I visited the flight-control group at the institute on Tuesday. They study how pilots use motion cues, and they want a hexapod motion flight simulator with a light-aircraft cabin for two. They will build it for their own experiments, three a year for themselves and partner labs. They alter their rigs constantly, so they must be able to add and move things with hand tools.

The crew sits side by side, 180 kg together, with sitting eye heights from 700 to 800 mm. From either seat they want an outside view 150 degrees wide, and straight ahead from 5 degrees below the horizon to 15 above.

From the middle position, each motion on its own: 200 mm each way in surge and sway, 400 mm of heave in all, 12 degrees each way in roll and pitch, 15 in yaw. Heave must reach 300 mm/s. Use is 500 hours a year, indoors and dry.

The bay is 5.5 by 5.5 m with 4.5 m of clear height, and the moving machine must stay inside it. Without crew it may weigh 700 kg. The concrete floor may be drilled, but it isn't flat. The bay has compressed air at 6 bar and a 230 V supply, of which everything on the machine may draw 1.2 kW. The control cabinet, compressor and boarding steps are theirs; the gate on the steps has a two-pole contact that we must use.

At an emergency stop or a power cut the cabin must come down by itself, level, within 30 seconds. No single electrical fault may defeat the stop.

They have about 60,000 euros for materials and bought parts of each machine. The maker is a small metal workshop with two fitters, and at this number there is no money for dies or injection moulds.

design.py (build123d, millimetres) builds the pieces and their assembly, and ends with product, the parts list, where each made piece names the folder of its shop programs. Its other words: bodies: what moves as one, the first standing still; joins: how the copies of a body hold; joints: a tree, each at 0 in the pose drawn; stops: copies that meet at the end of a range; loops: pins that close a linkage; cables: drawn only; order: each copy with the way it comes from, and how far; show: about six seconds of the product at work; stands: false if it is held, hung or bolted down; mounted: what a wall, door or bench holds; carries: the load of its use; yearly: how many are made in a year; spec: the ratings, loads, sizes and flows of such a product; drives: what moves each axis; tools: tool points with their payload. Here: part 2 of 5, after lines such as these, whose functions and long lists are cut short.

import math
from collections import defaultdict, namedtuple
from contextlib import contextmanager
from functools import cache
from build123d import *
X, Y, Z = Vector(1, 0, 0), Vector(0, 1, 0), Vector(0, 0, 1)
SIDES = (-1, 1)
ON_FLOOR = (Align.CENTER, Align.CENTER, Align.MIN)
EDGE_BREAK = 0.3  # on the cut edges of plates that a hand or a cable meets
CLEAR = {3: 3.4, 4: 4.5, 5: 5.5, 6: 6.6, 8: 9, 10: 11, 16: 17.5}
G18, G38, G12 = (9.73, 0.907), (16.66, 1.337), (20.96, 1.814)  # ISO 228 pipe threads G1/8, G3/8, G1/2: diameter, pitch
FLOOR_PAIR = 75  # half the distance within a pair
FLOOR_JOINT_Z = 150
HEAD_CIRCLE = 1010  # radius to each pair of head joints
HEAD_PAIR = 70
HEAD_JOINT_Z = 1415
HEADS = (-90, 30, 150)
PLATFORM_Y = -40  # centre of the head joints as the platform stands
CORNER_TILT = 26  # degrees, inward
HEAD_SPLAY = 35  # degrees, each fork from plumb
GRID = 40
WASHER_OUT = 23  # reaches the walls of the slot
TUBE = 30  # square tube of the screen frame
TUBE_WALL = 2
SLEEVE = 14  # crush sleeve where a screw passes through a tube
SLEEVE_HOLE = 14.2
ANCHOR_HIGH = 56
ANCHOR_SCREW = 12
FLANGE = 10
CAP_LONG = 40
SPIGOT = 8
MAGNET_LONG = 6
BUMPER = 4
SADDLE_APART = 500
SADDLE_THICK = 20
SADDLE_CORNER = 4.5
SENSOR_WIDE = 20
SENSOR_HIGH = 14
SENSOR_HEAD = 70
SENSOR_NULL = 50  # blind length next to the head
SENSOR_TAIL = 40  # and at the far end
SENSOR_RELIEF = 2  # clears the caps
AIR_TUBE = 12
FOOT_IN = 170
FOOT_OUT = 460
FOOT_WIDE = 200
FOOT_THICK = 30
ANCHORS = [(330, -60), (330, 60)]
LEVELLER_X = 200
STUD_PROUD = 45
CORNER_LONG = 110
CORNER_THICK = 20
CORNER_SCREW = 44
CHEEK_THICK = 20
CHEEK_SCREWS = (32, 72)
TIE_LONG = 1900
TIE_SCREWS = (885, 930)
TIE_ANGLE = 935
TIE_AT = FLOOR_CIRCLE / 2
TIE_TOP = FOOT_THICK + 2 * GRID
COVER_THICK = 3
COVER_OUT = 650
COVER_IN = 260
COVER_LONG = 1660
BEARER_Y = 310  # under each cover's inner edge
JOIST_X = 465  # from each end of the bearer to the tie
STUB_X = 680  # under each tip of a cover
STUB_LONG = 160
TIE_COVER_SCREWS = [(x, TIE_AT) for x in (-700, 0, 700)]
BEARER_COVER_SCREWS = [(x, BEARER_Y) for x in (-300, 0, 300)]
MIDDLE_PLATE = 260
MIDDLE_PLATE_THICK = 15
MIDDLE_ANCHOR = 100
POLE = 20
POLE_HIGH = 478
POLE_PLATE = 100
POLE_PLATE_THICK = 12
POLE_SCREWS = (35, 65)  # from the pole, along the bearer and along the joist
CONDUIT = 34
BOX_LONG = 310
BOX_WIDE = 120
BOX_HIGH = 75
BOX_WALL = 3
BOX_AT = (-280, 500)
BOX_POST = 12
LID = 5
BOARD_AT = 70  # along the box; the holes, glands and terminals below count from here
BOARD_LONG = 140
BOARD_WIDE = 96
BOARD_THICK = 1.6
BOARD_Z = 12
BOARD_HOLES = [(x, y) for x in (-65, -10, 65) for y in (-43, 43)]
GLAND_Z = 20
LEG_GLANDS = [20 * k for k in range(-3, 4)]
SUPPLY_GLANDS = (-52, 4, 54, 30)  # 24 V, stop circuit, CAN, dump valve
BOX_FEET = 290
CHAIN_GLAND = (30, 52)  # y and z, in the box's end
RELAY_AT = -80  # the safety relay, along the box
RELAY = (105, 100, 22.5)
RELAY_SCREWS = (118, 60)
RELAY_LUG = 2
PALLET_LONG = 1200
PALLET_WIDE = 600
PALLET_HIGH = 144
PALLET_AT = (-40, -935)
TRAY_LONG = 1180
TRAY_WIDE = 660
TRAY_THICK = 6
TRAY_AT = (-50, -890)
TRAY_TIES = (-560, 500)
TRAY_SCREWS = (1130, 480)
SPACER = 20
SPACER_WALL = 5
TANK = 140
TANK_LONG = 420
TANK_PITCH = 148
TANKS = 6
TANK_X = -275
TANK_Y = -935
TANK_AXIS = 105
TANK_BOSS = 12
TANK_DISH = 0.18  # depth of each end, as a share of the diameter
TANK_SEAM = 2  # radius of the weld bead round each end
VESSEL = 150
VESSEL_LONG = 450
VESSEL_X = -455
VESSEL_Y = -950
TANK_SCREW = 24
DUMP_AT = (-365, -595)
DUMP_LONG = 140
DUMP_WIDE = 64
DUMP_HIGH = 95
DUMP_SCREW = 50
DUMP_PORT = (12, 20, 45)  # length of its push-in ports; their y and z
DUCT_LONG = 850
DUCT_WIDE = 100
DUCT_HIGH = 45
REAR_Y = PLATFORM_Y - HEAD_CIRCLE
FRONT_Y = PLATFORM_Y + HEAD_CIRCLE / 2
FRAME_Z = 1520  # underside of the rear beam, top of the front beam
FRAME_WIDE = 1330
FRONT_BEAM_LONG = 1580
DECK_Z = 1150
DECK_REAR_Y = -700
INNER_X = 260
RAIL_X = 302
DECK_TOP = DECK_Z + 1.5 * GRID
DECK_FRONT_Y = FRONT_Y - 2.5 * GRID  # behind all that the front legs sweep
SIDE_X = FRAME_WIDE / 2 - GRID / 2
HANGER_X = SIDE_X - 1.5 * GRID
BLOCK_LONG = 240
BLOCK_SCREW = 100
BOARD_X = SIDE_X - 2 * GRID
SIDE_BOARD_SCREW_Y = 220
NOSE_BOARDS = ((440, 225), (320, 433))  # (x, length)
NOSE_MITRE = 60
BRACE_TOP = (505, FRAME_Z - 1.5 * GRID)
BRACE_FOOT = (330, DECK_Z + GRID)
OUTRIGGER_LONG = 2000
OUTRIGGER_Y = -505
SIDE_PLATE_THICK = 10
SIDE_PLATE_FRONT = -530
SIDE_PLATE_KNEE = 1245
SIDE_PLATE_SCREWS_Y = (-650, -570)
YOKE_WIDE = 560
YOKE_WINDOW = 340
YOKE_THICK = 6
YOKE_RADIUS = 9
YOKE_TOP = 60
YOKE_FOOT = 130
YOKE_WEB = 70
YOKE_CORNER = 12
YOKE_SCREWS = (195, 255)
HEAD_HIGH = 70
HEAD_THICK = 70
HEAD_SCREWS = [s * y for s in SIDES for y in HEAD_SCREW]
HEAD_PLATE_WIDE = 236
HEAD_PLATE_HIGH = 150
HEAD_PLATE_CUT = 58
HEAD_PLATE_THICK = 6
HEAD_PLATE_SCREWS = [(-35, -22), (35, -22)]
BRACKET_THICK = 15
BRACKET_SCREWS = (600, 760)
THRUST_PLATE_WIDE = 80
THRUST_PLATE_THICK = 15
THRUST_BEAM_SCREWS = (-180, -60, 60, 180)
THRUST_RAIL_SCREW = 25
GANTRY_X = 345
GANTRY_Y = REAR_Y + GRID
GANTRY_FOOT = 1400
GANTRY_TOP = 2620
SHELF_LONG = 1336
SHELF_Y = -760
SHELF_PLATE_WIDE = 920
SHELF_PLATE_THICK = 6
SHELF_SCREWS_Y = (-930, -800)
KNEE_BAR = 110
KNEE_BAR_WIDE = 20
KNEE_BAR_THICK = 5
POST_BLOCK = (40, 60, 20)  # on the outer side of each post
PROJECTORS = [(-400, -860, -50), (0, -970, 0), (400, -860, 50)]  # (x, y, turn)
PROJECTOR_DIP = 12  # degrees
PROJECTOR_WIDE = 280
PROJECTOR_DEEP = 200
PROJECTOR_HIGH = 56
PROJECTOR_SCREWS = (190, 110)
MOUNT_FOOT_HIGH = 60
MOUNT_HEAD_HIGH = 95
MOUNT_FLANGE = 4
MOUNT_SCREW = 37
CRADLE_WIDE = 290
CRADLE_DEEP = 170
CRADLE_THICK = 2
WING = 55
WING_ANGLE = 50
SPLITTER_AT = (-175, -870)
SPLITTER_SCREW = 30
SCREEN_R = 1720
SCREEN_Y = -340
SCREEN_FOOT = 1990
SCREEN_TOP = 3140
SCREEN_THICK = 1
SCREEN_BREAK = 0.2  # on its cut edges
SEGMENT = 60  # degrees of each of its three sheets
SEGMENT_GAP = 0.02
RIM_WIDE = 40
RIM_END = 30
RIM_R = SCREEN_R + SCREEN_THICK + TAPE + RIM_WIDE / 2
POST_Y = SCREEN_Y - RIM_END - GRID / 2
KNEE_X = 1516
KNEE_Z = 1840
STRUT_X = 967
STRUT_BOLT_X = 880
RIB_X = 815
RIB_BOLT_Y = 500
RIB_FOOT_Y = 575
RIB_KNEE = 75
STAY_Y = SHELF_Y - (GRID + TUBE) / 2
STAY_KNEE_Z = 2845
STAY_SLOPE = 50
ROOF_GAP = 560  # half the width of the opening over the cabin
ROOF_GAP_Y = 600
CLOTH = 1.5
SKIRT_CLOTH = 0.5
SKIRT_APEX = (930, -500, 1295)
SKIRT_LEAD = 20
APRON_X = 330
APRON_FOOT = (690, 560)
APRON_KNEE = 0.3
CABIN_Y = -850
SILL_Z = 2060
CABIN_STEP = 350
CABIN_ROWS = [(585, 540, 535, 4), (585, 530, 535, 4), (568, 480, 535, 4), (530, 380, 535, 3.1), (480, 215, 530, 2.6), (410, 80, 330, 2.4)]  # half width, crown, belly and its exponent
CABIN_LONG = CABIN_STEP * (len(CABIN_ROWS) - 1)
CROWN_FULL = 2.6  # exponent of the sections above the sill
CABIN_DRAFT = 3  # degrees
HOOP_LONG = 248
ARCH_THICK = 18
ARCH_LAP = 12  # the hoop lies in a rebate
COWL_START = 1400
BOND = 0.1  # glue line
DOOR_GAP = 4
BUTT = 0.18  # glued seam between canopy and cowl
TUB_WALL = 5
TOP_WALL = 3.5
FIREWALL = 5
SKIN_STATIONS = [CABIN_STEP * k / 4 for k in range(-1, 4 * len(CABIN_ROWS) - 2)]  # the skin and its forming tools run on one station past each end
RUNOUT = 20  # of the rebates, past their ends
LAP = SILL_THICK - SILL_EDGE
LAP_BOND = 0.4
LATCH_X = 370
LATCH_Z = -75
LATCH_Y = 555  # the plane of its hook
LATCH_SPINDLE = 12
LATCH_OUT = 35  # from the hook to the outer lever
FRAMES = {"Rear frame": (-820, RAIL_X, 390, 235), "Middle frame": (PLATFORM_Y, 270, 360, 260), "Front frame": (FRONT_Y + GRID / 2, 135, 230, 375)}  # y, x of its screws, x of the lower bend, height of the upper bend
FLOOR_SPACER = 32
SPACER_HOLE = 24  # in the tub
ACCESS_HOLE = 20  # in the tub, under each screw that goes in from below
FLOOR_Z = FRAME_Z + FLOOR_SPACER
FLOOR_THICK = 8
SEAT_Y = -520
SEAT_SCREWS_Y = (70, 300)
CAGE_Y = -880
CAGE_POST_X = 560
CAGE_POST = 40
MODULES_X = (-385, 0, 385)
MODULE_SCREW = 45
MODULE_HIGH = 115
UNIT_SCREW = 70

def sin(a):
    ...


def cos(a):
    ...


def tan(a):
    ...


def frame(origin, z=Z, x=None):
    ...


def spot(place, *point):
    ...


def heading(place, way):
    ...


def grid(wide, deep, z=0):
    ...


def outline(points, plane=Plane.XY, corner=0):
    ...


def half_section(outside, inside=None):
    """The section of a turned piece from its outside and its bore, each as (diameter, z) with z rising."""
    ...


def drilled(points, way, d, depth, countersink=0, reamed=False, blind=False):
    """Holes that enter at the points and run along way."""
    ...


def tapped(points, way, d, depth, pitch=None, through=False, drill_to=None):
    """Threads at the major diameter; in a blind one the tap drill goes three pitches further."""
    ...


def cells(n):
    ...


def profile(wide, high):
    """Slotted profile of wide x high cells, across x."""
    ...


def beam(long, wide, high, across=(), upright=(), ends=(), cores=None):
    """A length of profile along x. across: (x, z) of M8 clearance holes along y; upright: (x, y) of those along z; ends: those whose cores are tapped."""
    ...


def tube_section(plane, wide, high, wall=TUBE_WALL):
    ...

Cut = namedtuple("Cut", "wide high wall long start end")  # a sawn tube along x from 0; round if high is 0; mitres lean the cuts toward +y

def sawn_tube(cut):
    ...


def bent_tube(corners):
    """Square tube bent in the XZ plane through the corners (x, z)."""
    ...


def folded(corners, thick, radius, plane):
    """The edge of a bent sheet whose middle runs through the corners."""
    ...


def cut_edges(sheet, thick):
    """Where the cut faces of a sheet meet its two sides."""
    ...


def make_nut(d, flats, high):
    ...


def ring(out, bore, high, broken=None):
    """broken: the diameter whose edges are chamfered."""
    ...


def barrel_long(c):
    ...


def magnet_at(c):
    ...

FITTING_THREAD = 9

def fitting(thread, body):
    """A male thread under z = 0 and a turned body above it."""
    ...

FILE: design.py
def make_valve_plug():
    return fitting(12, [(20, 0), (20, 14), (26, 14), (26, 44), (12, 56)])


def sensor_start(c):
    """From the barrel's middle. The measuring length begins where the magnet stands when the rod is run in."""
    return SPIGOT + BUMPER + magnet_at(c) + MAGNET_LONG / 2 - SENSOR_NULL - SENSOR_HEAD - barrel_long(c) / 2


def make_position_sensor(c):
    half = barrel_long(c) / 2
    with BuildPart() as p:
        with BuildSketch(Plane.XY.offset(sensor_start(c))) as s:
            Rectangle(SENSOR_WIDE, SENSOR_HIGH, align=(Align.CENTER, Align.MAX))
            fillet(s.vertices().group_by(Axis.Y)[0], SADDLE_CORNER + 0.5)
        extrude(amount=SENSOR_HEAD + SENSOR_NULL + c.stroke + SENSOR_TAIL)
        with Locations(*[(0, 0, s * (SADDLE_APART - SADDLE_THICK - 8.2) / 2) for s in SIDES]):  # stops, between the saddles
            Box(SENSOR_WIDE + 6, SENSOR_HIGH + 3, 8, align=(Align.CENTER, Align.MAX, Align.CENTER))
        with Locations((0, 0, sensor_start(c))):
            Box(34, 28, SENSOR_HEAD, align=(Align.CENTER, Align.MAX, Align.MIN))
        with Locations(*[(0, 0, s * (half + CAP_LONG / 2)) for s in SIDES]):
            Box(c.cap, 2 * SENSOR_RELIEF, CAP_LONG + 2 * FLANGE, mode=Mode.SUBTRACT)
    return p.part


# ---------------------------------------------------------------- base

# The corner plate's top face, in the frame of its foot: x outward from the joint circle, z up from the floor
CORNER = Pos(0, 0, FLOOR_JOINT_Z) * Rot(0, -CORNER_TILT, 0) * Pos(0, 0, -ANCHOR_HIGH)
CHEEK_Y = (FOOT_WIDE - CHEEK_THICK) / 2


def make_foot():
    with BuildPart() as p:
        with Locations(((FOOT_OUT - FOOT_IN) / 2, 0, 0)):
            Box(FOOT_IN + FOOT_OUT, FOOT_WIDE, FOOT_THICK, align=ON_FLOOR)
        from_corner = [TIE_AT * tan(60) - s for s in TIE_SCREWS]
        tapped([(-r * cos(30), s * r * sin(30), FOOT_THICK) for r in from_corner for s in SIDES], -Z, 8, FOOT_THICK, through=True)
        along = TIE_AT * tan(60) - TIE_ANGLE
        tapped([(GRID * sin(30) - along * cos(30), s * (GRID * cos(30) + along * sin(30)), FOOT_THICK) for s in SIDES], -Z, 8, FOOT_THICK, through=True)
        drilled([(x, s * CHEEK_Y, 0) for x in CHEEK_SCREWS for s in SIDES], Z, CLEAR[8], FOOT_THICK, countersink=18.4)
        drilled([(x, y, FOOT_THICK) for x, y in ANCHORS], -Z, CLEAR[16], FOOT_THICK)
        tapped([(LEVELLER_X, 0, FOOT_THICK)], -Z, 16, FOOT_THICK, through=True)
    return p.part


def make_cheek():
    """Drawn in its own plane: x outward, y up from the foot."""
    low, high = (spot(CORNER, s * CORNER_LONG / 2, 0, -CORNER_THICK) - FOOT_THICK * Z for s in SIDES)
    with BuildPart() as p:
        extrude(outline([(low.X, 0), (high.X + high.Z * tan(CORNER_TILT), 0), (high.X, high.Z), (low.X, low.Z)]), CHEEK_THICK, dir=Z)
        tapped([(x, 0, CHEEK_THICK / 2) for x in CHEEK_SCREWS], Y, 8, 17)
        seats = [spot(CORNER, s * CORNER_SCREW, 0, -CORNER_THICK) - FOOT_THICK * Z for s in SIDES]
        tapped([(q.X, q.Z, CHEEK_THICK / 2) for q in seats], (sin(CORNER_TILT), -cos(CORNER_TILT), 0), 8, 17)
    return p.part


def make_corner_plate():
    with BuildPart() as p:
        with BuildSketch():
            RectangleRounded(CORNER_LONG, FOOT_WIDE, 3)
        extrude(amount=-CORNER_THICK)
        drilled(grid(2 * CORNER_SCREW, 2 * CHEEK_Y), -Z, CLEAR[8], CORNER_THICK)
        tapped(grid(2 * ANCHOR_SCREW, 2 * FLOOR_PAIR), -Z, 8, CORNER_THICK, through=True)
    return p.part


def make_tie():
    """All three are drilled alike."""
    return beam(TIE_LONG, 1, 2, across=[(s * x, GRID / 2) for x in (JOIST_X, STUB_X) for s in SIDES], upright=[(s * x, 0) for x in TIE_SCREWS for s in SIDES])


def make_bearer():
    return beam(2 * JOIST_X + GRID, 1, 1, across=[(s * JOIST_X, 0) for s in SIDES])


def make_joist():
    return beam(TIE_AT - BEARER_Y - GRID, 1, 1, ends=SIDES)


def make_stub():
    return beam(STUB_LONG, 1, 1, ends=[1])


FOOT_STUD = 10  # into the slot nut


def make_bearer_foot():
    """Drawn from the bearer's underside, down along z: the stud's tip, lock nut, stud and pad."""
    floor = TIE_TOP - GRID
    with BuildPart() as p:
        revolve(half_section([(8, -FOOT_STUD), (8, 0), (WASHER_OUT, 0), (WASHER_OUT, 3), (8, 3), (8, floor - 16), (18, floor - 16), (GRID, floor - 6), (GRID, floor)]), Axis.Z)
        with BuildSketch():
            RegularPolygon(6.5, 6, major_radius=False)
        extrude(amount=10)
    return p.part


POLE_ON_BEARER, POLE_ON_JOIST = [(-r, 0) for r in POLE_SCREWS], [(0, r) for r in POLE_SCREWS]


def cover(holes):
    """x along its tie, y outward from the middle of the base."""
    knee = COVER_LONG / 2 / tan(60) + 10
    with BuildPart() as p:
        with BuildSketch():
            side = [(COVER_IN * tan(60) - 10, COVER_IN), (COVER_LONG / 2, knee), (COVER_LONG / 2, COVER_OUT)]
            add(outline([*side, *[(-x, y) for x, y in side[::-1]]], corner=10))
            for x, y, d in [*[(x, y, 8) for x, y in TIE_COVER_SCREWS + BEARER_COVER_SCREWS], *holes]:
                with Locations((x, y)):
                    Circle(CLEAR[d] / 2, mode=Mode.SUBTRACT)
        extrude(amount=COVER_THICK)
    return p.part


def make_left_cover():
    return cover([])


def make_right_cover():
    return cover([*[(JOIST_X + x, BEARER_Y + y, 8) for x, y in POLE_ON_BEARER + POLE_ON_JOIST], *[(BOX_AT[0] + s * BOX_FEET / 2, BOX_AT[1], 4) for s in SIDES]])


def make_middle_plate():
    with BuildPart() as p:
        with BuildSketch():
            RectangleRounded(MIDDLE_PLATE, MIDDLE_PLATE, 15)
            with GridLocations(2 * MIDDLE_ANCHOR, 2 * MIDDLE_ANCHOR, 2, 2):
                Circle(CLEAR[16] / 2, mode=Mode.SUBTRACT)
        extrude(amount=MIDDLE_PLATE_THICK)
        tapped([(s * ANCHOR_SCREW, 0, MIDDLE_PLATE_THICK) for s in SIDES], -Z, 8, MIDDLE_PLATE_THICK, through=True)
    return p.part


def make_floor_anchor(grip):
    """A stud that is bonded into the concrete, with its washer and nut; drawn from the floor up."""
    with BuildPart() as p:
        with Locations((0, 0, 3)):
            add(make_nut(15, 24, 14.8))
        revolve(half_section([(16, -grip), (16, 0), (30, 0), (30, 3), (16, 3), (16, STUD_PROUD - 1), (14, STUD_PROUD)]), Axis.Z)
    return p.part


def make_pole_plate():
    """About the pole; it lies over the corner of bearer and joist."""
    edge, far = GRID / 2, POLE_PLATE - GRID / 2
    with BuildPart() as p:
        extrude(outline([(edge, -edge), (edge, far), (-edge, far), (-far, edge), (-far, -edge)], corner=6), POLE_PLATE_THICK)
        drilled([(x, y, POLE_PLATE_THICK) for x, y in POLE_ON_BEARER + POLE_ON_JOIST], -Z, CLEAR[8], POLE_PLATE_THICK)
        drilled([(0, 0, 0)], Z, CLEAR[10], POLE_PLATE_THICK, countersink=22.8)
    return p.part


def make_pole():
    with BuildPart() as p:
        Cylinder(POLE / 2, POLE_HIGH, align=ON_FLOOR)
        tapped([(0, 0, 0)], Z, 10, 27)
        tapped([(0, 0, POLE_HIGH)], -Z, 8, 20)
    return p.part


CLIP_AXIS = CONDUIT / 2 + 12


def make_conduit_clip():
    with BuildPart() as p:
        add(fitting(8, [(16, 0), (16, 9)]))
        with BuildSketch(Plane.YZ):
            with Locations((0, CLIP_AXIS)):
                Circle(CONDUIT / 2 + 4)
                Circle(CONDUIT / 2 + 1, mode=Mode.SUBTRACT)
        extrude(amount=9, both=True)
    return p.part


BOX_CORNERS = (BOX_LONG - BOX_POST, BOX_WIDE - BOX_POST)
BOARD_SEATS, RELAY_SEATS = [(BOARD_AT + x, y) for x, y in BOARD_HOLES], [(RELAY_AT + x, y) for x, y, _ in grid(*RELAY_SCREWS)]
GLANDS = [*[(Vector(BOARD_AT + x, s * BOX_WIDE / 2, GLAND_Z), s * Y) for s, row in zip(SIDES, (LEG_GLANDS, SUPPLY_GLANDS)) for x in row], (Vector(BOX_LONG / 2, *CHAIN_GLAND), X)]


def make_junction_box():
    with BuildPart() as p:
        with BuildSketch():
            RectangleRounded(BOX_LONG, BOX_WIDE, BOX_POST / 2)
        extrude(amount=BOX_HIGH)
        with BuildSketch(Plane.XY.offset(BOX_WALL)):
            Rectangle(BOX_LONG - 2 * BOX_WALL, BOX_WIDE - 2 * BOX_WALL)
            with GridLocations(*BOX_CORNERS, 2, 2):
                RectangleRounded(BOX_POST, BOX_POST, 3, mode=Mode.SUBTRACT)
                Rectangle(BOX_POST, 6, mode=Mode.SUBTRACT)
                Rectangle(6, BOX_POST, mode=Mode.SUBTRACT)
        extrude(amount=BOX_HIGH, mode=Mode.SUBTRACT)
        feet = [(s * BOX_FEET / 2, 0, 0) for s in SIDES]
        with Locations(*BOARD_SEATS, *RELAY_SEATS, *feet):
            Cylinder(5, BOARD_Z, align=ON_FLOOR)
        drilled([(x, y, BOARD_Z) for x, y in BOARD_SEATS + RELAY_SEATS], -Z, 4, 8)  # seats of heat-set inserts
        drilled(grid(*BOX_CORNERS, BOX_HIGH), -Z, 5, 12)
        drilled(feet, Z, 5, 10)
        for at, out in GLANDS:
            drilled([at], -out, 12.5, BOX_WALL)
    return p.part


def make_box_lid():
    with BuildPart() as p:
        with BuildSketch():
            RectangleRounded(BOX_LONG, BOX_WIDE, BOX_POST / 2)
            with GridLocations(*BOX_CORNERS, 2, 2):
                Circle(CLEAR[4] / 2, mode=Mode.SUBTRACT)
        extrude(amount=LID)
    return p.part


def make_board():
    with BuildPart() as p:
        with BuildSketch():
            Rectangle(BOARD_LONG, BOARD_WIDE)
            with Locations(*BOARD_HOLES):
                Circle(1.6, mode=Mode.SUBTRACT)
        extrude(amount=BOARD_THICK)
    return p.part


def make_safety_relay():
    """It lies on its side, on four lugs."""
    with BuildPart() as p:
        Box(*RELAY, align=ON_FLOOR)
        with GridLocations(0, RELAY_SCREWS[1], 1, 2):
            Box(RELAY_SCREWS[0] + 10, 12, RELAY_LUG, align=ON_FLOOR)
        drilled(grid(*RELAY_SCREWS, RELAY_LUG), -Z, CLEAR[3], RELAY_LUG)
    return p.part


def make_heat_insert(d, long):
    with BuildPart() as p:
        revolve(half_section([(d + 1, -long), (d + 1, 0)], [(d, -long), (d, 0)]), Axis.Z)
    return p.part


def make_gland():
    with BuildPart() as p:
        with BuildSketch():
            RegularPolygon(7.5, 6, major_radius=False)
            Circle(3.5, mode=Mode.SUBTRACT)
        extrude(amount=3.5)
        revolve(half_section([(12, -8), (12, 5.5), (16.7, 5.5), (16.7, 16), (15.9, 17.1), (12, 22)], [(7, -8), (7, 22)]), Axis.Z)
    return p.part


TRAY_Z = PALLET_HIGH + TRAY_THICK
ON_TRAY = Vector(*TRAY_AT, TRAY_Z)
PALLET_SCREWS = [Vector(PALLET_AT[0], PALLET_AT[1], TRAY_Z) + q for q in grid(*TRAY_SCREWS)]
DUMP = Pos(*DUMP_AT, TRAY_Z)
TANKS_AT = [(TANK_X + k * TANK_PITCH, TANK_Y, TANK_LONG) for k in range(TANKS)] + [(VESSEL_X, VESSEL_Y, VESSEL_LONG)]


def make_pallet():
    board, block = 22, 78
    with BuildPart() as p:
        with GridLocations(0, PALLET_WIDE - 100, 1, 2):
            Box(PALLET_LONG, 100, board, align=ON_FLOOR)
        with Locations((0, 0, board)):
            with GridLocations((PALLET_LONG - 100) / 3, PALLET_WIDE - 100, 4, 2):
                Box(80, 100, block, align=ON_FLOOR)
        with Locations((0, 0, board + block)):
            with GridLocations((PALLET_LONG - 100) / 3, 0, 4, 1):
                Box(80, PALLET_WIDE, board, align=ON_FLOOR)
        with Locations((0, 0, PALLET_HIGH - board)):
            with GridLocations(0, (PALLET_WIDE - 100) / 3, 1, 4):
                Box(PALLET_LONG, 100, board, align=ON_FLOOR)
        drilled(grid(*TRAY_SCREWS, PALLET_HIGH), -Z, 3.5, 24)
    return p.part


def make_tray():
    with BuildPart() as p:
        with BuildSketch():
            RectangleRounded(TRAY_LONG, TRAY_WIDE, 10)
            with Locations(*[Vector(x, -TIE_AT, TRAY_Z) - ON_TRAY for x in TRAY_TIES]):
                Circle(CLEAR[8] / 2, mode=Mode.SUBTRACT)
        extrude(amount=-TRAY_THICK)
        drilled([q - ON_TRAY for q in PALLET_SCREWS], -Z, CLEAR[5], TRAY_THICK, countersink=10.2)
        tapped([Vector(x, y + s * (long / 2 + TANK_SCREW), TRAY_Z) - ON_TRAY for x, y, long in TANKS_AT for s in SIDES], -Z, 6, TRAY_THICK, through=True)
        tapped([spot(DUMP, s * DUMP_SCREW, 0, 0) - ON_TRAY for s in SIDES], -Z, 6, TRAY_THICK, through=True)
    return p.part


def make_tray_spacer():
    return ring(SPACER, SPACER - 2 * SPACER_WALL, PALLET_HIGH - TIE_TOP)


def make_tank(d=TANK, long=TANK_LONG):
    """Welded-on dished ends with a G3/8 boss, and a foot under each."""
    dish, half = TANK_DISH * d, long / 2
    with BuildPart() as p:
        with BuildSketch(Plane.XY.offset(TANK_AXIS)) as s:
            Rectangle(d, long - 2 * dish)
            with Locations((0, dish - half), (0, half - dish)):
                Ellipse(d / 2, dish)
            with Locations((d / 2 - TANK_SEAM / 2, 0)):
                with GridLocations(0, long - 2 * dish - 10, 1, 2):
                    Circle(TANK_SEAM)
            Rectangle(26, long + 2 * TANK_BOSS)
            split(bisect_by=Plane.YZ)
        revolve(axis=Axis((0, 0, TANK_AXIS), Y))
        for s in SIDES:
            with Locations((0, s * (half - dish - 12), 0)):
                Box(0.6 * d, 3, TANK_AXIS - d / 4, align=ON_FLOOR)
            with Locations((0, s * (half - dish / 2 + 10), 0)):
                Box(0.6 * d, dish + 48, 3, align=ON_FLOOR)
            drilled([(0, s * (half + TANK_SCREW), 3)], -Z, CLEAR[6], 3)
            drilled([(0, s * (half + TANK_BOSS), TANK_AXIS)], -s * Y, G38[0], FITTING_THREAD + 2)
    return p.part


def make_vessel():
    return make_tank(VESSEL, VESSEL_LONG)


DUMP_EXHAUST = Vector(-DUMP_SCREW / 2, DUMP_WIDE / 2, DUMP_HIGH / 2)


def make_dump_valve():
    """Air comes in on the right, and leaves on the left."""
    reach, y, z = DUMP_PORT
    with BuildPart() as p:
        Box(DUMP_LONG, DUMP_WIDE, DUMP_HIGH, align=ON_FLOOR)
        chamfer(p.edges().group_by(Axis.Z)[-1], 3)
        with Locations((0, y, z)):
            Cylinder(10, DUMP_LONG + 2 * reach, rotation=(0, 90, 0))
        for s in SIDES:
            drilled([(s * (DUMP_LONG / 2 + reach), y, z)], -s * X, AIR_TUBE + 0.2, 14)
            drilled([(s * DUMP_SCREW, 0, DUMP_HIGH)], -Z, 13, DUMP_HIGH - 3)
            drilled([(s * DUMP_SCREW, 0, 3)], -Z, CLEAR[6], 3)
        drilled([DUMP_EXHAUST], -Y, G38[0], FITTING_THREAD + 2)
    return p.part


def make_duct():
    with BuildPart() as p:
        extrude(tube_section(Plane.YZ.shift_origin((0, 0, DUCT_HIGH / 2)), DUCT_WIDE, DUCT_HIGH), DUCT_LONG)
    return p.part


# ---------------------------------------------------------------- platform

REAR_Z, RAIL_Z, RAIL_FOOT = FRAME_Z + 1.5 * GRID, FRAME_Z - GRID, FRAME_Z - 2 * GRID
RAIL_LONG, RAIL_Y = FRONT_Y - REAR_Y - GRID / 2, (FRONT_Y + REAR_Y - 1.5 * GRID) / 2
SIDE_BEAM_LONG, INNER_BEAM_LONG = DECK_FRONT_Y - DECK_REAR_Y, DECK_FRONT_Y - DECK_REAR_Y - GRID
SIDE_BOARD_LONG = INNER_BEAM_LONG - GRID - 10
SIDE_BEAM_Y = (DECK_FRONT_Y + DECK_REAR_Y + GRID) / 2
HANGER_LONG = FRAME_Z - DECK_Z + 1.5 * GRID
HANGER_SCREWS = [(-GRID / 2, DECK_Z - GRID), (GRID / 2, DECK_Z + GRID), (-GRID / 2, FRAME_Z - GRID / 2), (GRID / 2, FRAME_Z - 1.5 * GRID)]
OUTER_CORES = [(0, -GRID), (0, GRID)]


def make_rear_beam():
    return beam(FRAME_WIDE, 1, 3, across=[(s * GANTRY_X, z) for s in SIDES for _, z in OUTER_CORES], upright=[(x, 0) for x in HEAD_SCREWS], ends=SIDES)


def make_front_beam():
    return beam(FRONT_BEAM_LONG, 2, 2, across=[(s * RAIL_X, z) for s in SIDES for z in cells(2)])


def make_rail():
    upright = [REAR_Y, CAGE_Y, *[SEAT_Y + y for y in SEAT_SCREWS_Y]]
    return beam(RAIL_LONG, 1, 2, across=[(PLATFORM_Y - RAIL_Y, z) for z in cells(2)], upright=[(y - RAIL_Y, 0) for y in upright], ends=[1])


def make_middle_beam():
    return beam(2 * RAIL_X - GRID, 1, 2, ends=SIDES)


def make_thrust_plate():
    """The middle cylinder bears through it on the middle beam and on both rails."""
    with BuildPart() as p:
        with BuildSketch():
            RectangleRounded(2 * RAIL_X + GRID, THRUST_PLATE_WIDE, 5)
        extrude(amount=-THRUST_PLATE_THICK)
        drilled([*grid(2 * RAIL_X, 2 * THRUST_RAIL_SCREW), *[(x, 0, 0) for x in THRUST_BEAM_SCREWS]], -Z, CLEAR[8], THRUST_PLATE_THICK)
        tapped([(s * ANCHOR_SCREW, 0, 0) for s in SIDES], -Z, 8, THRUST_PLATE_THICK, through=True)
    return p.part


def make_cage_beam():
    modules = [x + s * MODULE_SCREW for x in MODULES_X for s in SIDES]
    return beam(2 * CAGE_POST_X + CAGE_POST, 1, 1, upright=[(x, 0) for x in (-CAGE_POST_X, CAGE_POST_X, *modules)])


def make_deck_rear_beam():
    across = [(x, z) for x in (SIDE_X, INNER_X) for _, z in OUTER_CORES] + [(BOARD_X + k * GRID, GRID) for k in SIDES]
    return beam(FRAME_WIDE, 1, 3, across=[(s * x, z) for s in SIDES for x, z in across], ends=SIDES, cores=[(0, 0)])


def make_deck_front_beam():
    return beam(2 * SIDE_X - GRID, 1, 3, across=[(s * INNER_X, z) for s in SIDES for _, z in OUTER_CORES], ends=SIDES, cores=OUTER_CORES)


def make_side_beam():
    across = [(DECK_FRONT_Y - SIDE_BEAM_Y, z) for _, z in OUTER_CORES] + [(SIDE_BOARD_SCREW_Y - SIDE_BEAM_Y, GRID)]
    return beam(SIDE_BEAM_LONG, 1, 3, across=across, ends=[-1], cores=OUTER_CORES)


def make_inner_beam():
    return beam(INNER_BEAM_LONG, 1, 3, ends=SIDES, cores=OUTER_CORES)


def make_side_board():
    return beam(SIDE_BOARD_LONG, 3, 1, ends=[-1], cores=[(-GRID, 0), (GRID, 0)])


def nose_board(long):
    """From x = 0 to a mitre; long is measured along its middle."""
    with BuildPart() as p:
        extrude(profile(3, 1), long + 4 * GRID)
        split(bisect_by=Plane((long, 0, 0), z_dir=(-cos(NOSE_MITRE), sin(NOSE_MITRE), 0)))
        drilled([(GRID / 2, s * GRID, GRID / 2) for s in SIDES], -Z, CLEAR[8], GRID)
    return p.part


def make_outer_nose_board():
    return nose_board(NOSE_BOARDS[0][1])


def make_inner_nose_board():
    return nose_board(NOSE_BOARDS[1][1])


def make_hanger():
    """x points up when it is fitted."""
    return beam(HANGER_LONG, 1, 2, across=[(z - FRAME_Z + HANGER_LONG / 2, -x) for x, z in HANGER_SCREWS])


def make_hanger_block():
    return beam(BLOCK_LONG, 2, 2, across=[(s * BLOCK_SCREW, z) for s in SIDES for z in cells(2)])


BRACE_SPAN = math.dist(BRACE_TOP, BRACE_FOOT)


def make_brace():
    return beam(round(BRACE_SPAN) + GRID, 1, 1, across=[(s * BRACE_SPAN / 2, 0) for s in SIDES])


def make_outrigger():
    return beam(OUTRIGGER_LONG, 1, 2, upright=[(s * x, 0) for s in SIDES for x in (SIDE_X, INNER_X)])


SIDE_PLATE_SCREWS = [(REAR_Y, REAR_Z + z) for z in cells(3)] + [(DECK_REAR_Y, DECK_Z)], [(y, DECK_Z + z) for y in SIDE_PLATE_SCREWS_Y for _, z in OUTER_CORES]


def make_side_plate():
    """Drawn in its own plane: x forward from the rear beam, y up from that beam's underside."""
    top, foot = FRAME_Z + 3 * GRID, DECK_Z - 1.5 * GRID
    corners = [(REAR_Y - GRID / 2, top), (REAR_Y - GRID / 2, FRAME_Z), (DECK_REAR_Y - GRID / 2, foot), (SIDE_PLATE_FRONT, foot), (SIDE_PLATE_FRONT, SIDE_PLATE_KNEE), (REAR_Y + GRID / 2, top)]
    with BuildPart() as p:
        extrude(outline([(y - REAR_Y, z - FRAME_Z) for y, z in corners], corner=5), SIDE_PLATE_THICK / 2, both=True)
        drilled([(y - REAR_Y, z - FRAME_Z, SIDE_PLATE_THICK / 2) for row in SIDE_PLATE_SCREWS for y, z in row], -Z, CLEAR[8], SIDE_PLATE_THICK)
    return p.part


YOKE_RUN = DECK_REAR_Y - REAR_Y - YOKE_THICK / 2 - YOKE_TOP  # the slope runs as far forward as it falls
YOKE_HOLES_Z = [DECK_Z + z - FRAME_Z for _, z in OUTER_CORES]


def make_yoke():
    """Its origin lies under the rear edge of the rear beam."""
    knee = Vector(0, YOKE_TOP + YOKE_RUN, -YOKE_THICK / 2 - YOKE_RUN)
    with BuildPart() as p:
        edge = folded([(0, -YOKE_THICK / 2), (YOKE_TOP, -YOKE_THICK / 2), (knee.Y, knee.Z), (knee.Y, knee.Z - YOKE_FOOT)], YOKE_THICK, YOKE_RADIUS, Plane.YZ)
        extrude(edge, YOKE_WIDE / 2, both=True)
        with BuildSketch(Plane(knee, X, (0, -1, -1))):
            with Locations((0, YOKE_WEB)):
                RectangleRounded(YOKE_WINDOW, 3 * YOKE_RUN, YOKE_CORNER, align=(Align.CENTER, Align.MIN))
        extrude(amount=YOKE_TOP, both=True, mode=Mode.SUBTRACT)
        chamfer(cut_edges(p.part, YOKE_THICK), EDGE_BREAK)
        drilled([(s * x, GRID / 2, 0) for s in SIDES for x in YOKE_SCREWS], -Z, CLEAR[8], YOKE_THICK)
        drilled([(s * INNER_X, knee.Y - YOKE_THICK / 2, z) for s in SIDES for z in YOKE_HOLES_Z], Y, CLEAR[8], YOKE_THICK)
    return p.part


def head_fork(s):
    """An anchor fork in the frame of its head: x outward, z up from the block's top."""
    return frame((0, s * HEAD_PAIR, HEAD_JOINT_Z - FRAME_Z), (0, s * sin(HEAD_SPLAY), -cos(HEAD_SPLAY)), X)

def head_outline():
    seat = spot(head_fork(1), 0, 0, -ANCHOR_HIGH)
    low, land = seat.Y - (HEAD_HIGH + seat.Z) / tan(HEAD_SPLAY), 12
    side = [(low, -HEAD_HIGH), (low + (HEAD_HIGH - land) / tan(HEAD_SPLAY), -land), (low + (HEAD_HIGH - land) / tan(HEAD_SPLAY), 0)]
    return outline([*side, *[(-y, z) for y, z in side[::-1]]], Plane.YZ)


def make_head_block():
    with BuildPart() as p:
        extrude(head_outline(), HEAD_THICK / 2, both=True)
        tapped([(0, y, 0) for y in HEAD_SCREWS], -Z, 8, 25)
        for s in SIDES:
            tapped([spot(head_fork(s), k * ANCHOR_SCREW, 0, -ANCHOR_HIGH) for k in SIDES], heading(head_fork(s), -Z), 8, 20)
        tapped([(HEAD_THICK / 2, y, z) for y, z in HEAD_PLATE_SCREWS], -X, 6, 13)
    return p.part


def make_head_plate():
    side = [(HEAD_PLATE_WIDE / 2 - HEAD_PLATE_CUT, -HEAD_PLATE_HIGH), (HEAD_PLATE_WIDE / 2, HEAD_PLATE_CUT - HEAD_PLATE_HIGH), (HEAD_PLATE_WIDE / 2, -1)]
    with BuildPart() as p:
        with BuildSketch():
            add(outline([*side, *[(-x, y) for x, y in side[::-1]]], corner=6))
            with Locations(*HEAD_PLATE_SCREWS):
                Circle(CLEAR[6] / 2, mode=Mode.SUBTRACT)
        extrude(amount=HEAD_PLATE_THICK)
    return p.part


def head_place(angle):
    return Pos(0, PLATFORM_Y, FRAME_Z) * Rot(0, 0, angle) * Pos(HEAD_CIRCLE, 0, 0)


RIGHT_HEAD = head_place(HEADS[1])


def make_head_bracket():
    """The right one, about the middle of its head; the left one is turned over."""
    here = RIGHT_HEAD.position
    block = [spot(RIGHT_HEAD, x, y, 0) - here for x, y in ((-HEAD_THICK / 2, -105), (HEAD_THICK / 2, -105), (HEAD_THICK / 2, 105), (-HEAD_THICK / 2, 105))]
    inner = HANGER_X - GRID - here.X
    with BuildPart() as p:
        extrude(outline([(inner, -2 * GRID), *[(q.X, q.Y) for q in block], (inner, GRID)], corner=8), BRACKET_THICK / 2, both=True)
        screws = [spot(RIGHT_HEAD, 0, y, 0) - here for y in HEAD_SCREWS] + [Vector(x - here.X, y) for x in BRACKET_SCREWS for y in cells(2)]
        drilled([q + BRACKET_THICK / 2 * Z for q in screws], -Z, CLEAR[8], BRACKET_THICK)
        tapped([(RIB_X - here.X, RIB_BOLT_Y - here.Y, BRACKET_THICK / 2)], -Z, 8, BRACKET_THICK, through=True)
    return p.part


def unit_box(wide, deep, high, screw, fins=0):
    """A cased unit that two M8 screws hold from below."""
    with BuildPart() as p:
        Box(wide, deep, high, align=ON_FLOOR)
        fillet(p.edges().filter_by(Axis.Z), 5)
        with Locations((0, -deep / 2, high * 0.75)):
            Box(0.6 * wide, 6, 0.25 * high, mode=Mode.SUBTRACT)  # socket bay
        if fins:
            with Locations((0, 0, high)):
                with GridLocations(wide / (fins + 1), 0, fins, 1):
                    Box(5, deep - 16, 4, mode=Mode.SUBTRACT)
        drilled([(s * screw, 0, 0) for s in SIDES], Z, 8, 16)
    return p.part


def make_module():
    return unit_box(150, 56, MODULE_HIGH, MODULE_SCREW)


def flanged(wide, deep):
    """The foot of a unit that is screwed to a slot."""
    Box(wide, deep, 5, align=ON_FLOOR)
    drilled([(s * (wide / 2 - 12), 0, 5) for s in SIDES], -Z, CLEAR[8], 5)


def make_shaker():
    with BuildPart() as p:
        flanged(2 * UNIT_SCREW + 24, 60)
        Box(60, 50, 50, align=ON_FLOOR)
        with Locations((0, 0, 100)):
            Cylinder(54, 90, rotation=(90, 0, 0))
            Cylinder(30, 110, rotation=(90, 0, 0))
            Box(96, 70, 96)
    return p.part


def make_amplifier():
    with BuildPart() as p:
        flanged(2 * UNIT_SCREW + 24, 60)
        Box(110, 130, 50, align=ON_FLOOR)
        with Locations((0, 0, 50)):
            with GridLocations(12, 0, 8, 1):
                Box(6, 130, 16, mode=Mode.SUBTRACT)  # fins
    return p.part


def make_distributor():
    with BuildPart() as p:
        flanged(2 * UNIT_SCREW + 24, 60)
        Box(110, 130, 90, align=ON_FLOOR)
        with Locations((0, 65, 45)):
            Cylinder(CONDUIT / 2 + 4, 30, rotation=(90, 0, 0))
    return p.part


# ---------------------------------------------------------------- gantry and projectors

SHELF_Z, ARM_LONG = GANTRY_TOP + GRID / 2, SHELF_Y - GANTRY_Y
ARM_Y, CROSSBAR_Y, SHELF_TOP = (SHELF_Y + GANTRY_Y - GRID) / 2, GANTRY_Y + GRID, GANTRY_TOP + GRID + SHELF_PLATE_THICK
GANTRY_LONG = GANTRY_TOP - GANTRY_FOOT


def make_gantry_post():
    return beam(GANTRY_LONG, 1, 1, ends=[1])


def make_shelf_arm():
    return beam(ARM_LONG, 1, 1, across=[(CROSSBAR_Y - ARM_Y, 0)], upright=[(GANTRY_Y - ARM_Y, 0)], ends=[1])


def make_crossbar():
    return beam(2 * GANTRY_X - GRID, 1, 1, ends=SIDES)


def make_shelf_beam():
    return beam(SHELF_LONG, 1, 1, across=[(s * GANTRY_X, 0) for s in SIDES])


def make_knee_bar():
    with BuildPart() as p:
        with BuildSketch():
            SlotCenterToCenter(KNEE_BAR / cos(45), KNEE_BAR_WIDE)
            with GridLocations(KNEE_BAR / cos(45), 0, 2, 1):
                Circle(CLEAR[8] / 2, mode=Mode.SUBTRACT)
        extrude(amount=KNEE_BAR_THICK)
    return p.part


def make_post_block():
    with BuildPart() as p:
        with BuildSketch():
            RectangleRounded(*POST_BLOCK[:2], 4)
        extrude(amount=POST_BLOCK[2])
        drilled([(0, 0, POST_BLOCK[2])], -Z, CLEAR[8], POST_BLOCK[2])
    return p.part


def make_shelf_plate():
    """Its origin is 10 in front of the middle of its rear edge; the tongue carries the middle projector."""
    rear, front, tongue = GANTRY_Y - GRID / 2, SHELF_Y + GRID / 2, GANTRY_X - GRID
    side = [(tongue, rear - 10), (tongue, CROSSBAR_Y), (SHELF_PLATE_WIDE / 2, CROSSBAR_Y), (SHELF_PLATE_WIDE / 2, front)]
    with BuildPart() as p:
        with BuildSketch():
            add(outline([(x, y - rear) for x, y in [*side, *[(-x, y) for x, y in side[::-1]]]], corner=6))
            with Locations(*[(s * GANTRY_X, y - rear) for s in SIDES for y in SHELF_SCREWS_Y]):
                Circle(CLEAR[8] / 2, mode=Mode.SUBTRACT)
            with Locations(*[(q.X, q.Y - rear) for q in shelf_fixings()]):
                Circle(CLEAR[6] / 2, mode=Mode.SUBTRACT)
        extrude(amount=SHELF_PLATE_THICK)
    return p.part


MOUNTS = [Pos(x, y, SHELF_TOP) * Rot(0, 0, turn) for x, y, turn in PROJECTORS]
MOUNT_HEAD = Pos(0, 0, MOUNT_FOOT_HIGH) * Rot(-PROJECTOR_DIP, 0, 0)


def mount_screws(place):
    return [spot(place, 0, s * MOUNT_SCREW, 0) for s in SIDES]


def shelf_fixings():
    return [q for place in MOUNTS for q in mount_screws(place)] + [Vector(*SPLITTER_AT, SHELF_TOP) + s * SPLITTER_SCREW * X for s in SIDES]


def make_mount_foot():
    with BuildPart() as p:
        Cylinder(52, 16, align=ON_FLOOR)
        Box(70, 64, MOUNT_FOOT_HIGH + 10, align=ON_FLOOR)
        split(bisect_by=Plane(MOUNT_HEAD), keep=Keep.BOTTOM)
        with Locations((0, 0, 34)):
            Cylinder(13, 120, rotation=(0, 90, 0))  # tilt lock
        drilled([(0, s * MOUNT_SCREW, 0) for s in SIDES], Z, 6, 13)
    return p.part


def make_mount_head():
    with BuildPart() as p:
        for z, wide, deep in ((0, 110, 90), (35, 150, 110), (MOUNT_HEAD_HIGH - MOUNT_FLANGE, 165, 125)):
            with BuildSketch(Plane.XY.offset(z)):
                RectangleRounded(wide, deep, 8)
        loft(ruled=True)
        with Locations((0, 0, MOUNT_HEAD_HIGH - MOUNT_FLANGE)):
            Box(PROJECTOR_SCREWS[0] + 20, PROJECTOR_SCREWS[1] + 20, MOUNT_FLANGE, align=ON_FLOOR)
        with Locations((0, -58, 58)):
            Box(110, 16, 16, mode=Mode.SUBTRACT)
        drilled(grid(*PROJECTOR_SCREWS, MOUNT_HEAD_HIGH), -Z, CLEAR[4], MOUNT_FLANGE)
    return p.part


def make_cradle():
    z, tip = CRADLE_THICK / 2, (CRADLE_WIDE / 2 + WING * cos(WING_ANGLE), CRADLE_THICK / 2 - WING * sin(WING_ANGLE))
    with BuildPart() as p:
        extrude(folded([(-tip[0], tip[1]), (-CRADLE_WIDE / 2, z), (CRADLE_WIDE / 2, z), tip], CRADLE_THICK, CRADLE_THICK, Plane.XZ), CRADLE_DEEP / 2, both=True)
        chamfer(cut_edges(p.part, CRADLE_THICK), EDGE_BREAK)
        with Locations(grid(*PROJECTOR_SCREWS)):
            Cylinder(CLEAR[4] / 2, 3 * CRADLE_THICK, mode=Mode.SUBTRACT)
    return p.part


def make_projector():
    with BuildPart() as p:
        with BuildSketch():
            RectangleRounded(PROJECTOR_WIDE, PROJECTOR_DEEP, 18)
        extrude(amount=PROJECTOR_HIGH)
        fillet(p.edges().group_by(Axis.Z)[-1], 8)
        with Locations((55, PROJECTOR_DEEP / 2, PROJECTOR_HIGH / 2)):
            Cylinder(24, 50, rotation=(90, 0, 0))  # lens
        with Locations((0, -PROJECTOR_DEEP / 2, 34)):
            Box(190, 10, 16, mode=Mode.SUBTRACT)  # socket bay
        with Locations(*[(s * PROJECTOR_WIDE / 2, y, 24) for s in SIDES for y in range(-60, 61, 20)]):
            Box(6, 8, 28, mode=Mode.SUBTRACT)  # vents
        drilled(grid(*PROJECTOR_SCREWS), Z, 4, 10)
    return p.part


def make_splitter():
    with BuildPart() as p:
        Box(120, 80, 30, align=ON_FLOOR)
        with Locations((22, 0, 0)):
            Box(76, 80, 55, align=ON_FLOOR)
        drilled([(s * SPLITTER_SCREW, 0, 0) for s in SIDES], Z, 6, 13)
    return p.part


# ---------------------------------------------------------------- screen; its pieces are drawn about its axis

LOWER_RIM_Z, UPPER_RIM_Z, ROOF_Z = SCREEN_FOOT, SCREEN_TOP - TUBE / 2, SCREEN_TOP + CLOTH
POST_FOOT = KNEE_Z + TUBE / 2
POST_LONG, MULLION_LONG = ROOF_Z + GRID - POST_FOOT, UPPER_RIM_Z - LOWER_RIM_Z - TUBE
ROOF_RIB_X = ROOF_GAP + TUBE / 2


def rim_y(x, r=RIM_R):
    return math.sqrt(r * r - x * x)


def rim(bolt_x):
    with BuildLine() as path:
        Line((RIM_R, -RIM_END), (RIM_R, 0))
        CenterArc((0, 0), RIM_R, 0, 180)
        Line((-RIM_R, 0), (-RIM_R, -RIM_END))
    with BuildPart() as p:
        sweep(tube_section(Plane((RIM_R, -RIM_END, 0), X, Y), RIM_WIDE, TUBE), path.wire())
        drilled([(s * bolt_x, rim_y(bolt_x), TUBE / 2) for s in SIDES], -Z, SLEEVE_HOLE, TUBE)
    return p.part


def make_lower_rim():
    return rim(RIB_X)


def make_upper_rim():
    return rim(ROOF_RIB_X)


MULLION = Cut(TUBE, TUBE, TUBE_WALL, MULLION_LONG, 0, 0)
ROOF_CROSS = Cut(TUBE, RIM_WIDE, TUBE_WALL, 2 * ROOF_GAP, 0, 0)
ROOF_RIB = Cut(TUBE, RIM_WIDE, TUBE_WALL, round(rim_y(ROOF_RIB_X)) + RIM_END + 20, 0, 0)
ROOF_RIB_BOLT, ROOF_RIB_CROSS = rim_y(ROOF_RIB_X) + RIM_END, ROOF_GAP_Y + TUBE / 2 - SCREEN_Y + RIM_END


def make_mullion():
    return sawn_tube(MULLION)


def make_roof_cross():
    return sawn_tube(ROOF_CROSS)


def make_roof_rib():
    with BuildPart() as p:
        add(sawn_tube(ROOF_RIB))
        drilled([(ROOF_RIB_BOLT, 0, RIM_WIDE / 2)], -Z, SLEEVE_HOLE, RIM_WIDE)
        drilled([(ROOF_RIB_CROSS, -TUBE / 2, 0)], Y, SLEEVE_HOLE, TUBE)
    return p.part


def make_sleeve():
    return ring(SLEEVE, CLEAR[8], TUBE)


def make_rim_sleeve():
    return make_sleeve()


def make_long_sleeve():
    return ring(SLEEVE, CLEAR[8], RIM_WIDE)


def make_screen_segment():
    with BuildPart() as p:
        with BuildSketch(Plane.XZ):
            with Locations((SCREEN_R, 0)):
                Rectangle(SCREEN_THICK, SCREEN_TOP - SCREEN_FOOT, align=(Align.MIN, Align.MIN))
        revolve(axis=Axis.Z, revolution_arc=SEGMENT - SEGMENT_GAP)
        chamfer(cut_edges(p.part, SCREEN_THICK), SCREEN_BREAK)
    return p.part


def make_screen_post():
    return beam(POST_LONG, 1, 1, across=[(z - POST_FOOT - POST_LONG / 2, 0) for z in (LOWER_RIM_Z, UPPER_RIM_Z)], upright=[(POST_LONG / 2 - GRID / 2, 0)], ends=[-1])


def make_top_tie():
    return beam(2 * RIM_R - GRID, 1, 1, across=[(s * ROOF_RIB_X, 0) for s in SIDES], ends=SIDES)


STRUT_TURN = math.degrees(math.atan2(POST_Y - OUTRIGGER_Y, RIM_R - STRUT_BOLT_X))
STRUT_Z = DECK_TOP + 2 * GRID + TUBE / 2


def along_strut(x):
    return (x - STRUT_BOLT_X) / cos(STRUT_TURN)


STRUT = [(-30, 0), (along_strut(STRUT_X), 0), (along_strut(KNEE_X), KNEE_Z - STRUT_Z), (along_strut(RIM_R) + 20, KNEE_Z - STRUT_Z)]
RIB_Z = FRAME_Z + BRACKET_THICK + TUBE / 2
RIB_REACH, RIB_RISE = SCREEN_Y + rim_y(RIB_X) - RIB_BOLT_Y, LOWER_RIM_Z - TUBE - RIB_Z
RIB = [(-25, 0), (RIB_FOOT_Y - RIB_BOLT_Y, 0), (RIB_REACH - RIB_KNEE, RIB_RISE), (RIB_REACH + 25, RIB_RISE)]
STAY_RISE, STAY_BOLT = ROOF_Z + GRID + TUBE / 2 - GANTRY_TOP, Vector((TUBE - GRID) / 2, 0, GRID / 2)
STAY = [(0, 0), (0, STAY_KNEE_Z - GANTRY_TOP), ((STAY_RISE + GANTRY_TOP - STAY_KNEE_Z) / tan(STAY_SLOPE), STAY_RISE), (POST_Y - STAY_Y + 25, STAY_RISE)]
STRUT_HOLES, RIB_HOLES, STAY_HOLES = [(0, 0), (along_strut(RIM_R), KNEE_Z - STRUT_Z)], [(0, 0), (RIB_REACH, RIB_RISE)], [(POST_Y - STAY_Y, STAY_RISE)]


def bent_and_drilled(corners, holes):
    with BuildPart() as p:
        add(bent_tube(corners))
        drilled([(x, 0, z + TUBE / 2) for x, z in holes], -Z, SLEEVE_HOLE, TUBE)
    return p.part


def make_strut():
    return bent_and_drilled(STRUT, STRUT_HOLES)


def make_front_rib():
    return bent_and_drilled(RIB, RIB_HOLES)


def make_stay():
    with BuildPart() as p:
        add(bent_and_drilled(STAY, STAY_HOLES))
        drilled([STAY_BOLT - TUBE / 2 * Y], Y, SLEEVE_HOLE, TUBE)
    return p.part


def roof_disc():
    with BuildSketch() as s:
        Circle(RIM_R + RIM_WIDE / 2)
    return s.sketch


def make_roof_side():
    """The right one; the left one is turned over."""
    with BuildPart() as p:
        with BuildSketch():
            add(roof_disc())
            with Locations((ROOF_GAP, POST_Y - SCREEN_Y - GRID / 2)):
                Rectangle(RIM_R, 2 * RIM_R, align=(Align.MIN, Align.MIN), mode=Mode.INTERSECT)
            with Locations((RIM_R, POST_Y - SCREEN_Y)):
                Rectangle(GRID + 4, GRID + 4, mode=Mode.SUBTRACT)
            with Locations((ROOF_RIB_X, rim_y(ROOF_RIB_X))):
                Circle(5, mode=Mode.SUBTRACT)
        extrude(amount=CLOTH / 2, both=True)
    return p.part


def make_roof_front():
    with BuildPart() as p:
        with BuildSketch():
            add(roof_disc())
            with Locations((0, ROOF_GAP_Y - SCREEN_Y)):
                Rectangle(2 * ROOF_GAP, RIM_R, align=(Align.CENTER, Align.MIN), mode=Mode.INTERSECT)
        extrude(amount=CLOTH / 2, both=True)
    return p.part


def strut_place(s):
    return frame((s * STRUT_BOLT_X, OUTRIGGER_Y, STRUT_Z), Z, (s * cos(STRUT_TURN), sin(STRUT_TURN), 0))


def on_strut(x, y, z):
    """A point of the machine in the frame of the right strut."""
    return spot(strut_place(1).inverse(), x, y, z)


SKIRT_CENTRE, SKIRT_TIP = on_strut(0, SCREEN_Y + SKIRT_LEAD, LOWER_RIM_Z - TUBE / 2), on_strut(*SKIRT_APEX)
SKIRT_R, SKIRT_SLOPE = SCREEN_R - 2, 33
SKIRT_START = on_strut(RIB_X + TUBE / 2 + 8, SCREEN_Y + rim_y(RIB_X + TUBE / 2 + 6, SCREEN_R), 0).X


def skirt_cone(start, end, out=0.0):
    """The slanted cone from a point on the outrigger (0) to the lower rim (1), or the one that lies out beyond it."""
    with BuildPart() as p:
        for share in (start, end):
            with BuildSketch(Plane(SKIRT_TIP + (SKIRT_CENTRE - SKIRT_TIP) * share - out * cos(SKIRT_SLOPE) * Z)):
                Circle(SKIRT_R * share + out * sin(SKIRT_SLOPE))
        loft(ruled=True)
    return p.part


def make_right_skirt():
    with BuildPart() as p:
        add(skirt_cone(0.03, 1.02, SKIRT_CLOTH))
        add(skirt_cone(0.02, 1.03), mode=Mode.SUBTRACT)
        with Locations((SKIRT_START, TUBE / 2, SKIRT_CENTRE.Z)):
            Box(RIM_R, 2 * RIM_R, RIM_R, align=(Align.MIN, Align.MIN, Align.MAX), mode=Mode.INTERSECT)
    return p.part


def make_left_skirt():
    with BuildPart() as p:
        add(mirror(make_right_skirt(), Plane.XZ, mode=Mode.PRIVATE))
    return p.part


def make_flap():
    """Covers the strut from behind and closes the corner beside the post; x along the strut, y up."""
    (x0, _), (x1, z1), (x2, _) = STRUT[1:]
    slope, post, half = z1 / (x1 - x0), x2 - 20 - GRID / 2 - 6, TUBE / 2
    drop = half * math.hypot(1, slope)
    tip = (SKIRT_START - x0) * slope
    knee = (drop - half) / slope
    with BuildPart() as p:
        corners = [(SKIRT_START, tip - drop), (x1 + knee, z1 - half), (post, z1 - half), (post, SKIRT_CENTRE.Z - 2), (x1 - knee, z1 + half), (SKIRT_START, tip + drop)]
        extrude(outline(corners), CLOTH / 2, both=True)
    return p.part


def apron_place(s):
    """The plane of the cloth between a front rib and the nose: z looks up and inward on the right, down and outward on the left."""
    edge = RIM_R - RIM_WIDE / 2
    a, b = (Vector(s * x, SCREEN_Y + rim_y(x, edge), LOWER_RIM_Z - TUBE / 2 + 2) for x in (RIB_X - TUBE / 2, APRON_X))
    foot = Vector(a.X, RIB_FOOT_Y, RIB_Z)
    return frame(a, (b - a).cross(foot - a), b - a), b, foot


def make_apron():
    place, b, foot = apron_place(1)
    plane, edge = Plane(place), RIM_R - RIM_WIDE / 2

    def on_plane(x, y):
        q = plane.origin
        z = q.Z - (plane.z_dir.X * (x - q.X) + plane.z_dir.Y * (y - q.Y)) / plane.z_dir.Z
        return tuple(plane.to_local_coords(Vector(x, y, z)))[:2]

    middle, toe = (RIB_X + APRON_X) / 2, Vector(*APRON_FOOT)
    knee = Vector(b.X, b.Y + (toe.Y - b.Y) * APRON_KNEE)
    with BuildPart() as p:
        with BuildSketch():
            with BuildLine():
                ThreePointArc((0, 0), on_plane(middle, SCREEN_Y + rim_y(middle, edge)), on_plane(b.X, b.Y))
                Polyline(on_plane(b.X, b.Y), on_plane(knee.X, knee.Y), on_plane(toe.X, toe.Y + 60), on_plane(foot.X, foot.Y + 20), (0, 0))
            make_face()
        extrude(amount=CLOTH / 2, both=True)
    return p.part


# ---------------------------------------------------------------- cabin

def cabin_row(x):
    """Half width, crown, belly and its exponent at x, on curves through the rows that never overshoot them."""
    k = min(max(int(x // CABIN_STEP), 0), len(CABIN_ROWS) - 2)
    t, out = x / CABIN_STEP - k, []
    for column in zip(*CABIN_ROWS):
        rates = [b - a for a, b in zip(column, column[1:])]
        slopes = [rates[0], *(2 * a * b / (a + b) if a * b > 0 else 0 for a, b in zip(rates, rates[1:])), rates[-1]]
        out.append((1 + 2 * t) * (1 - t) ** 2 * column[k] + t * (1 - t) ** 2 * slopes[k] + t * t * (3 - 2 * t) * column[k + 1] + t * t * (t - 1) * slopes[k + 1])
    return out


def skin_point(x, turn, side):
    """On the outer skin above (side 1) or below (-1) the sill; turn runs from 0 at one sill to 180 at the other."""
    half, crown, *belly = cabin_row(x)
    high, full = (crown, CROWN_FULL) if side > 0 else belly
    r = (abs(cos(turn)) ** full + abs(sin(turn)) ** full) ** (-1 / full)
    return Vector(x, (half - tan(CABIN_DRAFT) * high * r * sin(turn)) * r * cos(turn), side * high * r * sin(turn))


def skin_line(x, side, inset=0.0, count=24):
    """The section at x of the surface that lies inset inside the skin."""
    points = []
    for k in range(count + 1):
        turn = 180 * k / count
        here = skin_point(x, turn, side)
        way = skin_point(x, min(turn + 0.1, 180), side) - skin_point(x, max(turn - 0.1, 0), side)
        inward = Vector(0, -side * way.Z, side * way.Y).normalized()
        slope = (skin_point(x + 1, turn, side) - skin_point(x - 1, turn, side)).dot(inward) / 2
        here += inward * inset * math.hypot(1, slope)
        points.append(here if 0 < k < count else Vector(here.X, here.Y, 0))
    return Edge.make_spline(points, parameters=list(range(count + 1)))


def stations(start, end):
    count = max(3, round((end - start) / 85))
    return [start + (end - start) * k / count for k in range(count + 1)]


def band(outer, inner):
    return Face(Wire([outer, Edge.make_line(outer @ 1, inner @ 1), inner, Edge.make_line(inner @ 0, outer @ 0)]))


@cache
def skin(side, wall):
    with BuildPart() as p:
        loft([band(skin_line(x, side), skin_line(x, side, wall)) for x in SKIN_STATIONS])
    return p.part


def shell(start, end, side, wall):
    whole = skin(side, wall)
    with BuildPart() as p:
        add(whole)
        split(bisect_by=Plane.YZ.offset(start))
        split(bisect_by=Plane.YZ.offset(end), keep=Keep.BOTTOM)
    return p.part


CANOPY_START = HOOP_LONG + DOOR_GAP
SHELLS = {"Tub": (0, CABIN_LONG, -1, TUB_WALL), "Hoop": (ARCH_THICK - ARCH_LAP + BOND, HOOP_LONG, 1, TOP_WALL), "Canopy": (CANOPY_START, COWL_START - BUTT, 1, TOP_WALL),
          "Cowl": (COWL_START, CABIN_LONG, 1, TOP_WALL)}
FLOOR_TOP = FLOOR_Z + FLOOR_THICK
FRAME_BOLTS = [(s * x, y) for y, x, _, _ in FRAMES.values() for s in SIDES]
SEAT_BOLTS = [(s * RAIL_X, SEAT_Y + y) for s in SIDES for y in SEAT_SCREWS_Y]
SPACERS = FRAME_BOLTS + SEAT_BOLTS


def make_tub():
    """A fairing that hangs from the sill; the floor's spacers pass through it, and a driver reaches each screw above it."""
    with BuildPart() as p:
        add(shell(*SHELLS["Tub"]))
        drilled([(y - CABIN_Y, x, FRAME_Z - SILL_Z) for x, y in SPACERS], Z, SPACER_HOLE, FLOOR_SPACER)
        drilled([(y - CABIN_Y, x, FRAME_Z - SILL_Z) for x, y in FLOOR_FIXINGS + POST_FIXINGS], Z, ACCESS_HOLE, FLOOR_SPACER)
        drilled([(y - CABIN_Y, x, FLOOR_Z - SILL_Z - 10) for x, y in PEDAL_FIXINGS], Z, ACCESS_HOLE, FLOOR_SPACER + 10)
        drilled([(LATCH_X, LATCH_Y + LATCH_OUT, LATCH_Z + BOND)], -Y, LATCH_SPINDLE + 3, LATCH_OUT / 2)
    return p.part


def make_hoop():
    return shell(*SHELLS["Hoop"])


def make_canopy():
    return shell(*SHELLS["Canopy"])


def make_cowl():
    return shell(*SHELLS["Cowl"])


def flat_skin(x, side):
    """The section at x as points (y, z), for a flat piece."""
    return [(q.Y, q.Z) for q in (skin_point(x, turn, side) for turn in range(0, 181, 10))]


def end_plate(side):
    with BuildPart() as p:
        with BuildSketch():
            with BuildLine():
                curve = Spline(*flat_skin(CABIN_LONG, side))
                Line(curve @ 1, curve @ 0)
            make_face()
            Rectangle(CABIN_LONG, 2 * LAP, mode=Mode.SUBTRACT)
        extrude(amount=FIREWALL, dir=Z)
    return p.part


def make_firewall():
    return end_plate(-1)


def make_nose_plate():
    return end_plate(1)


def arch_rebate():
    """The wall of the rebate, as points (y, z) that run on past the arch's feet."""
    line = skin_line(ARCH_THICK, 1, TOP_WALL + LAP_BOND)
    points = [(q.Y, q.Z) for q in (line @ (k / 36) for k in range(37))]
    return [(points[0][0] + 1, -RUNOUT), *points, (points[-1][0] - 1, -RUNOUT)]
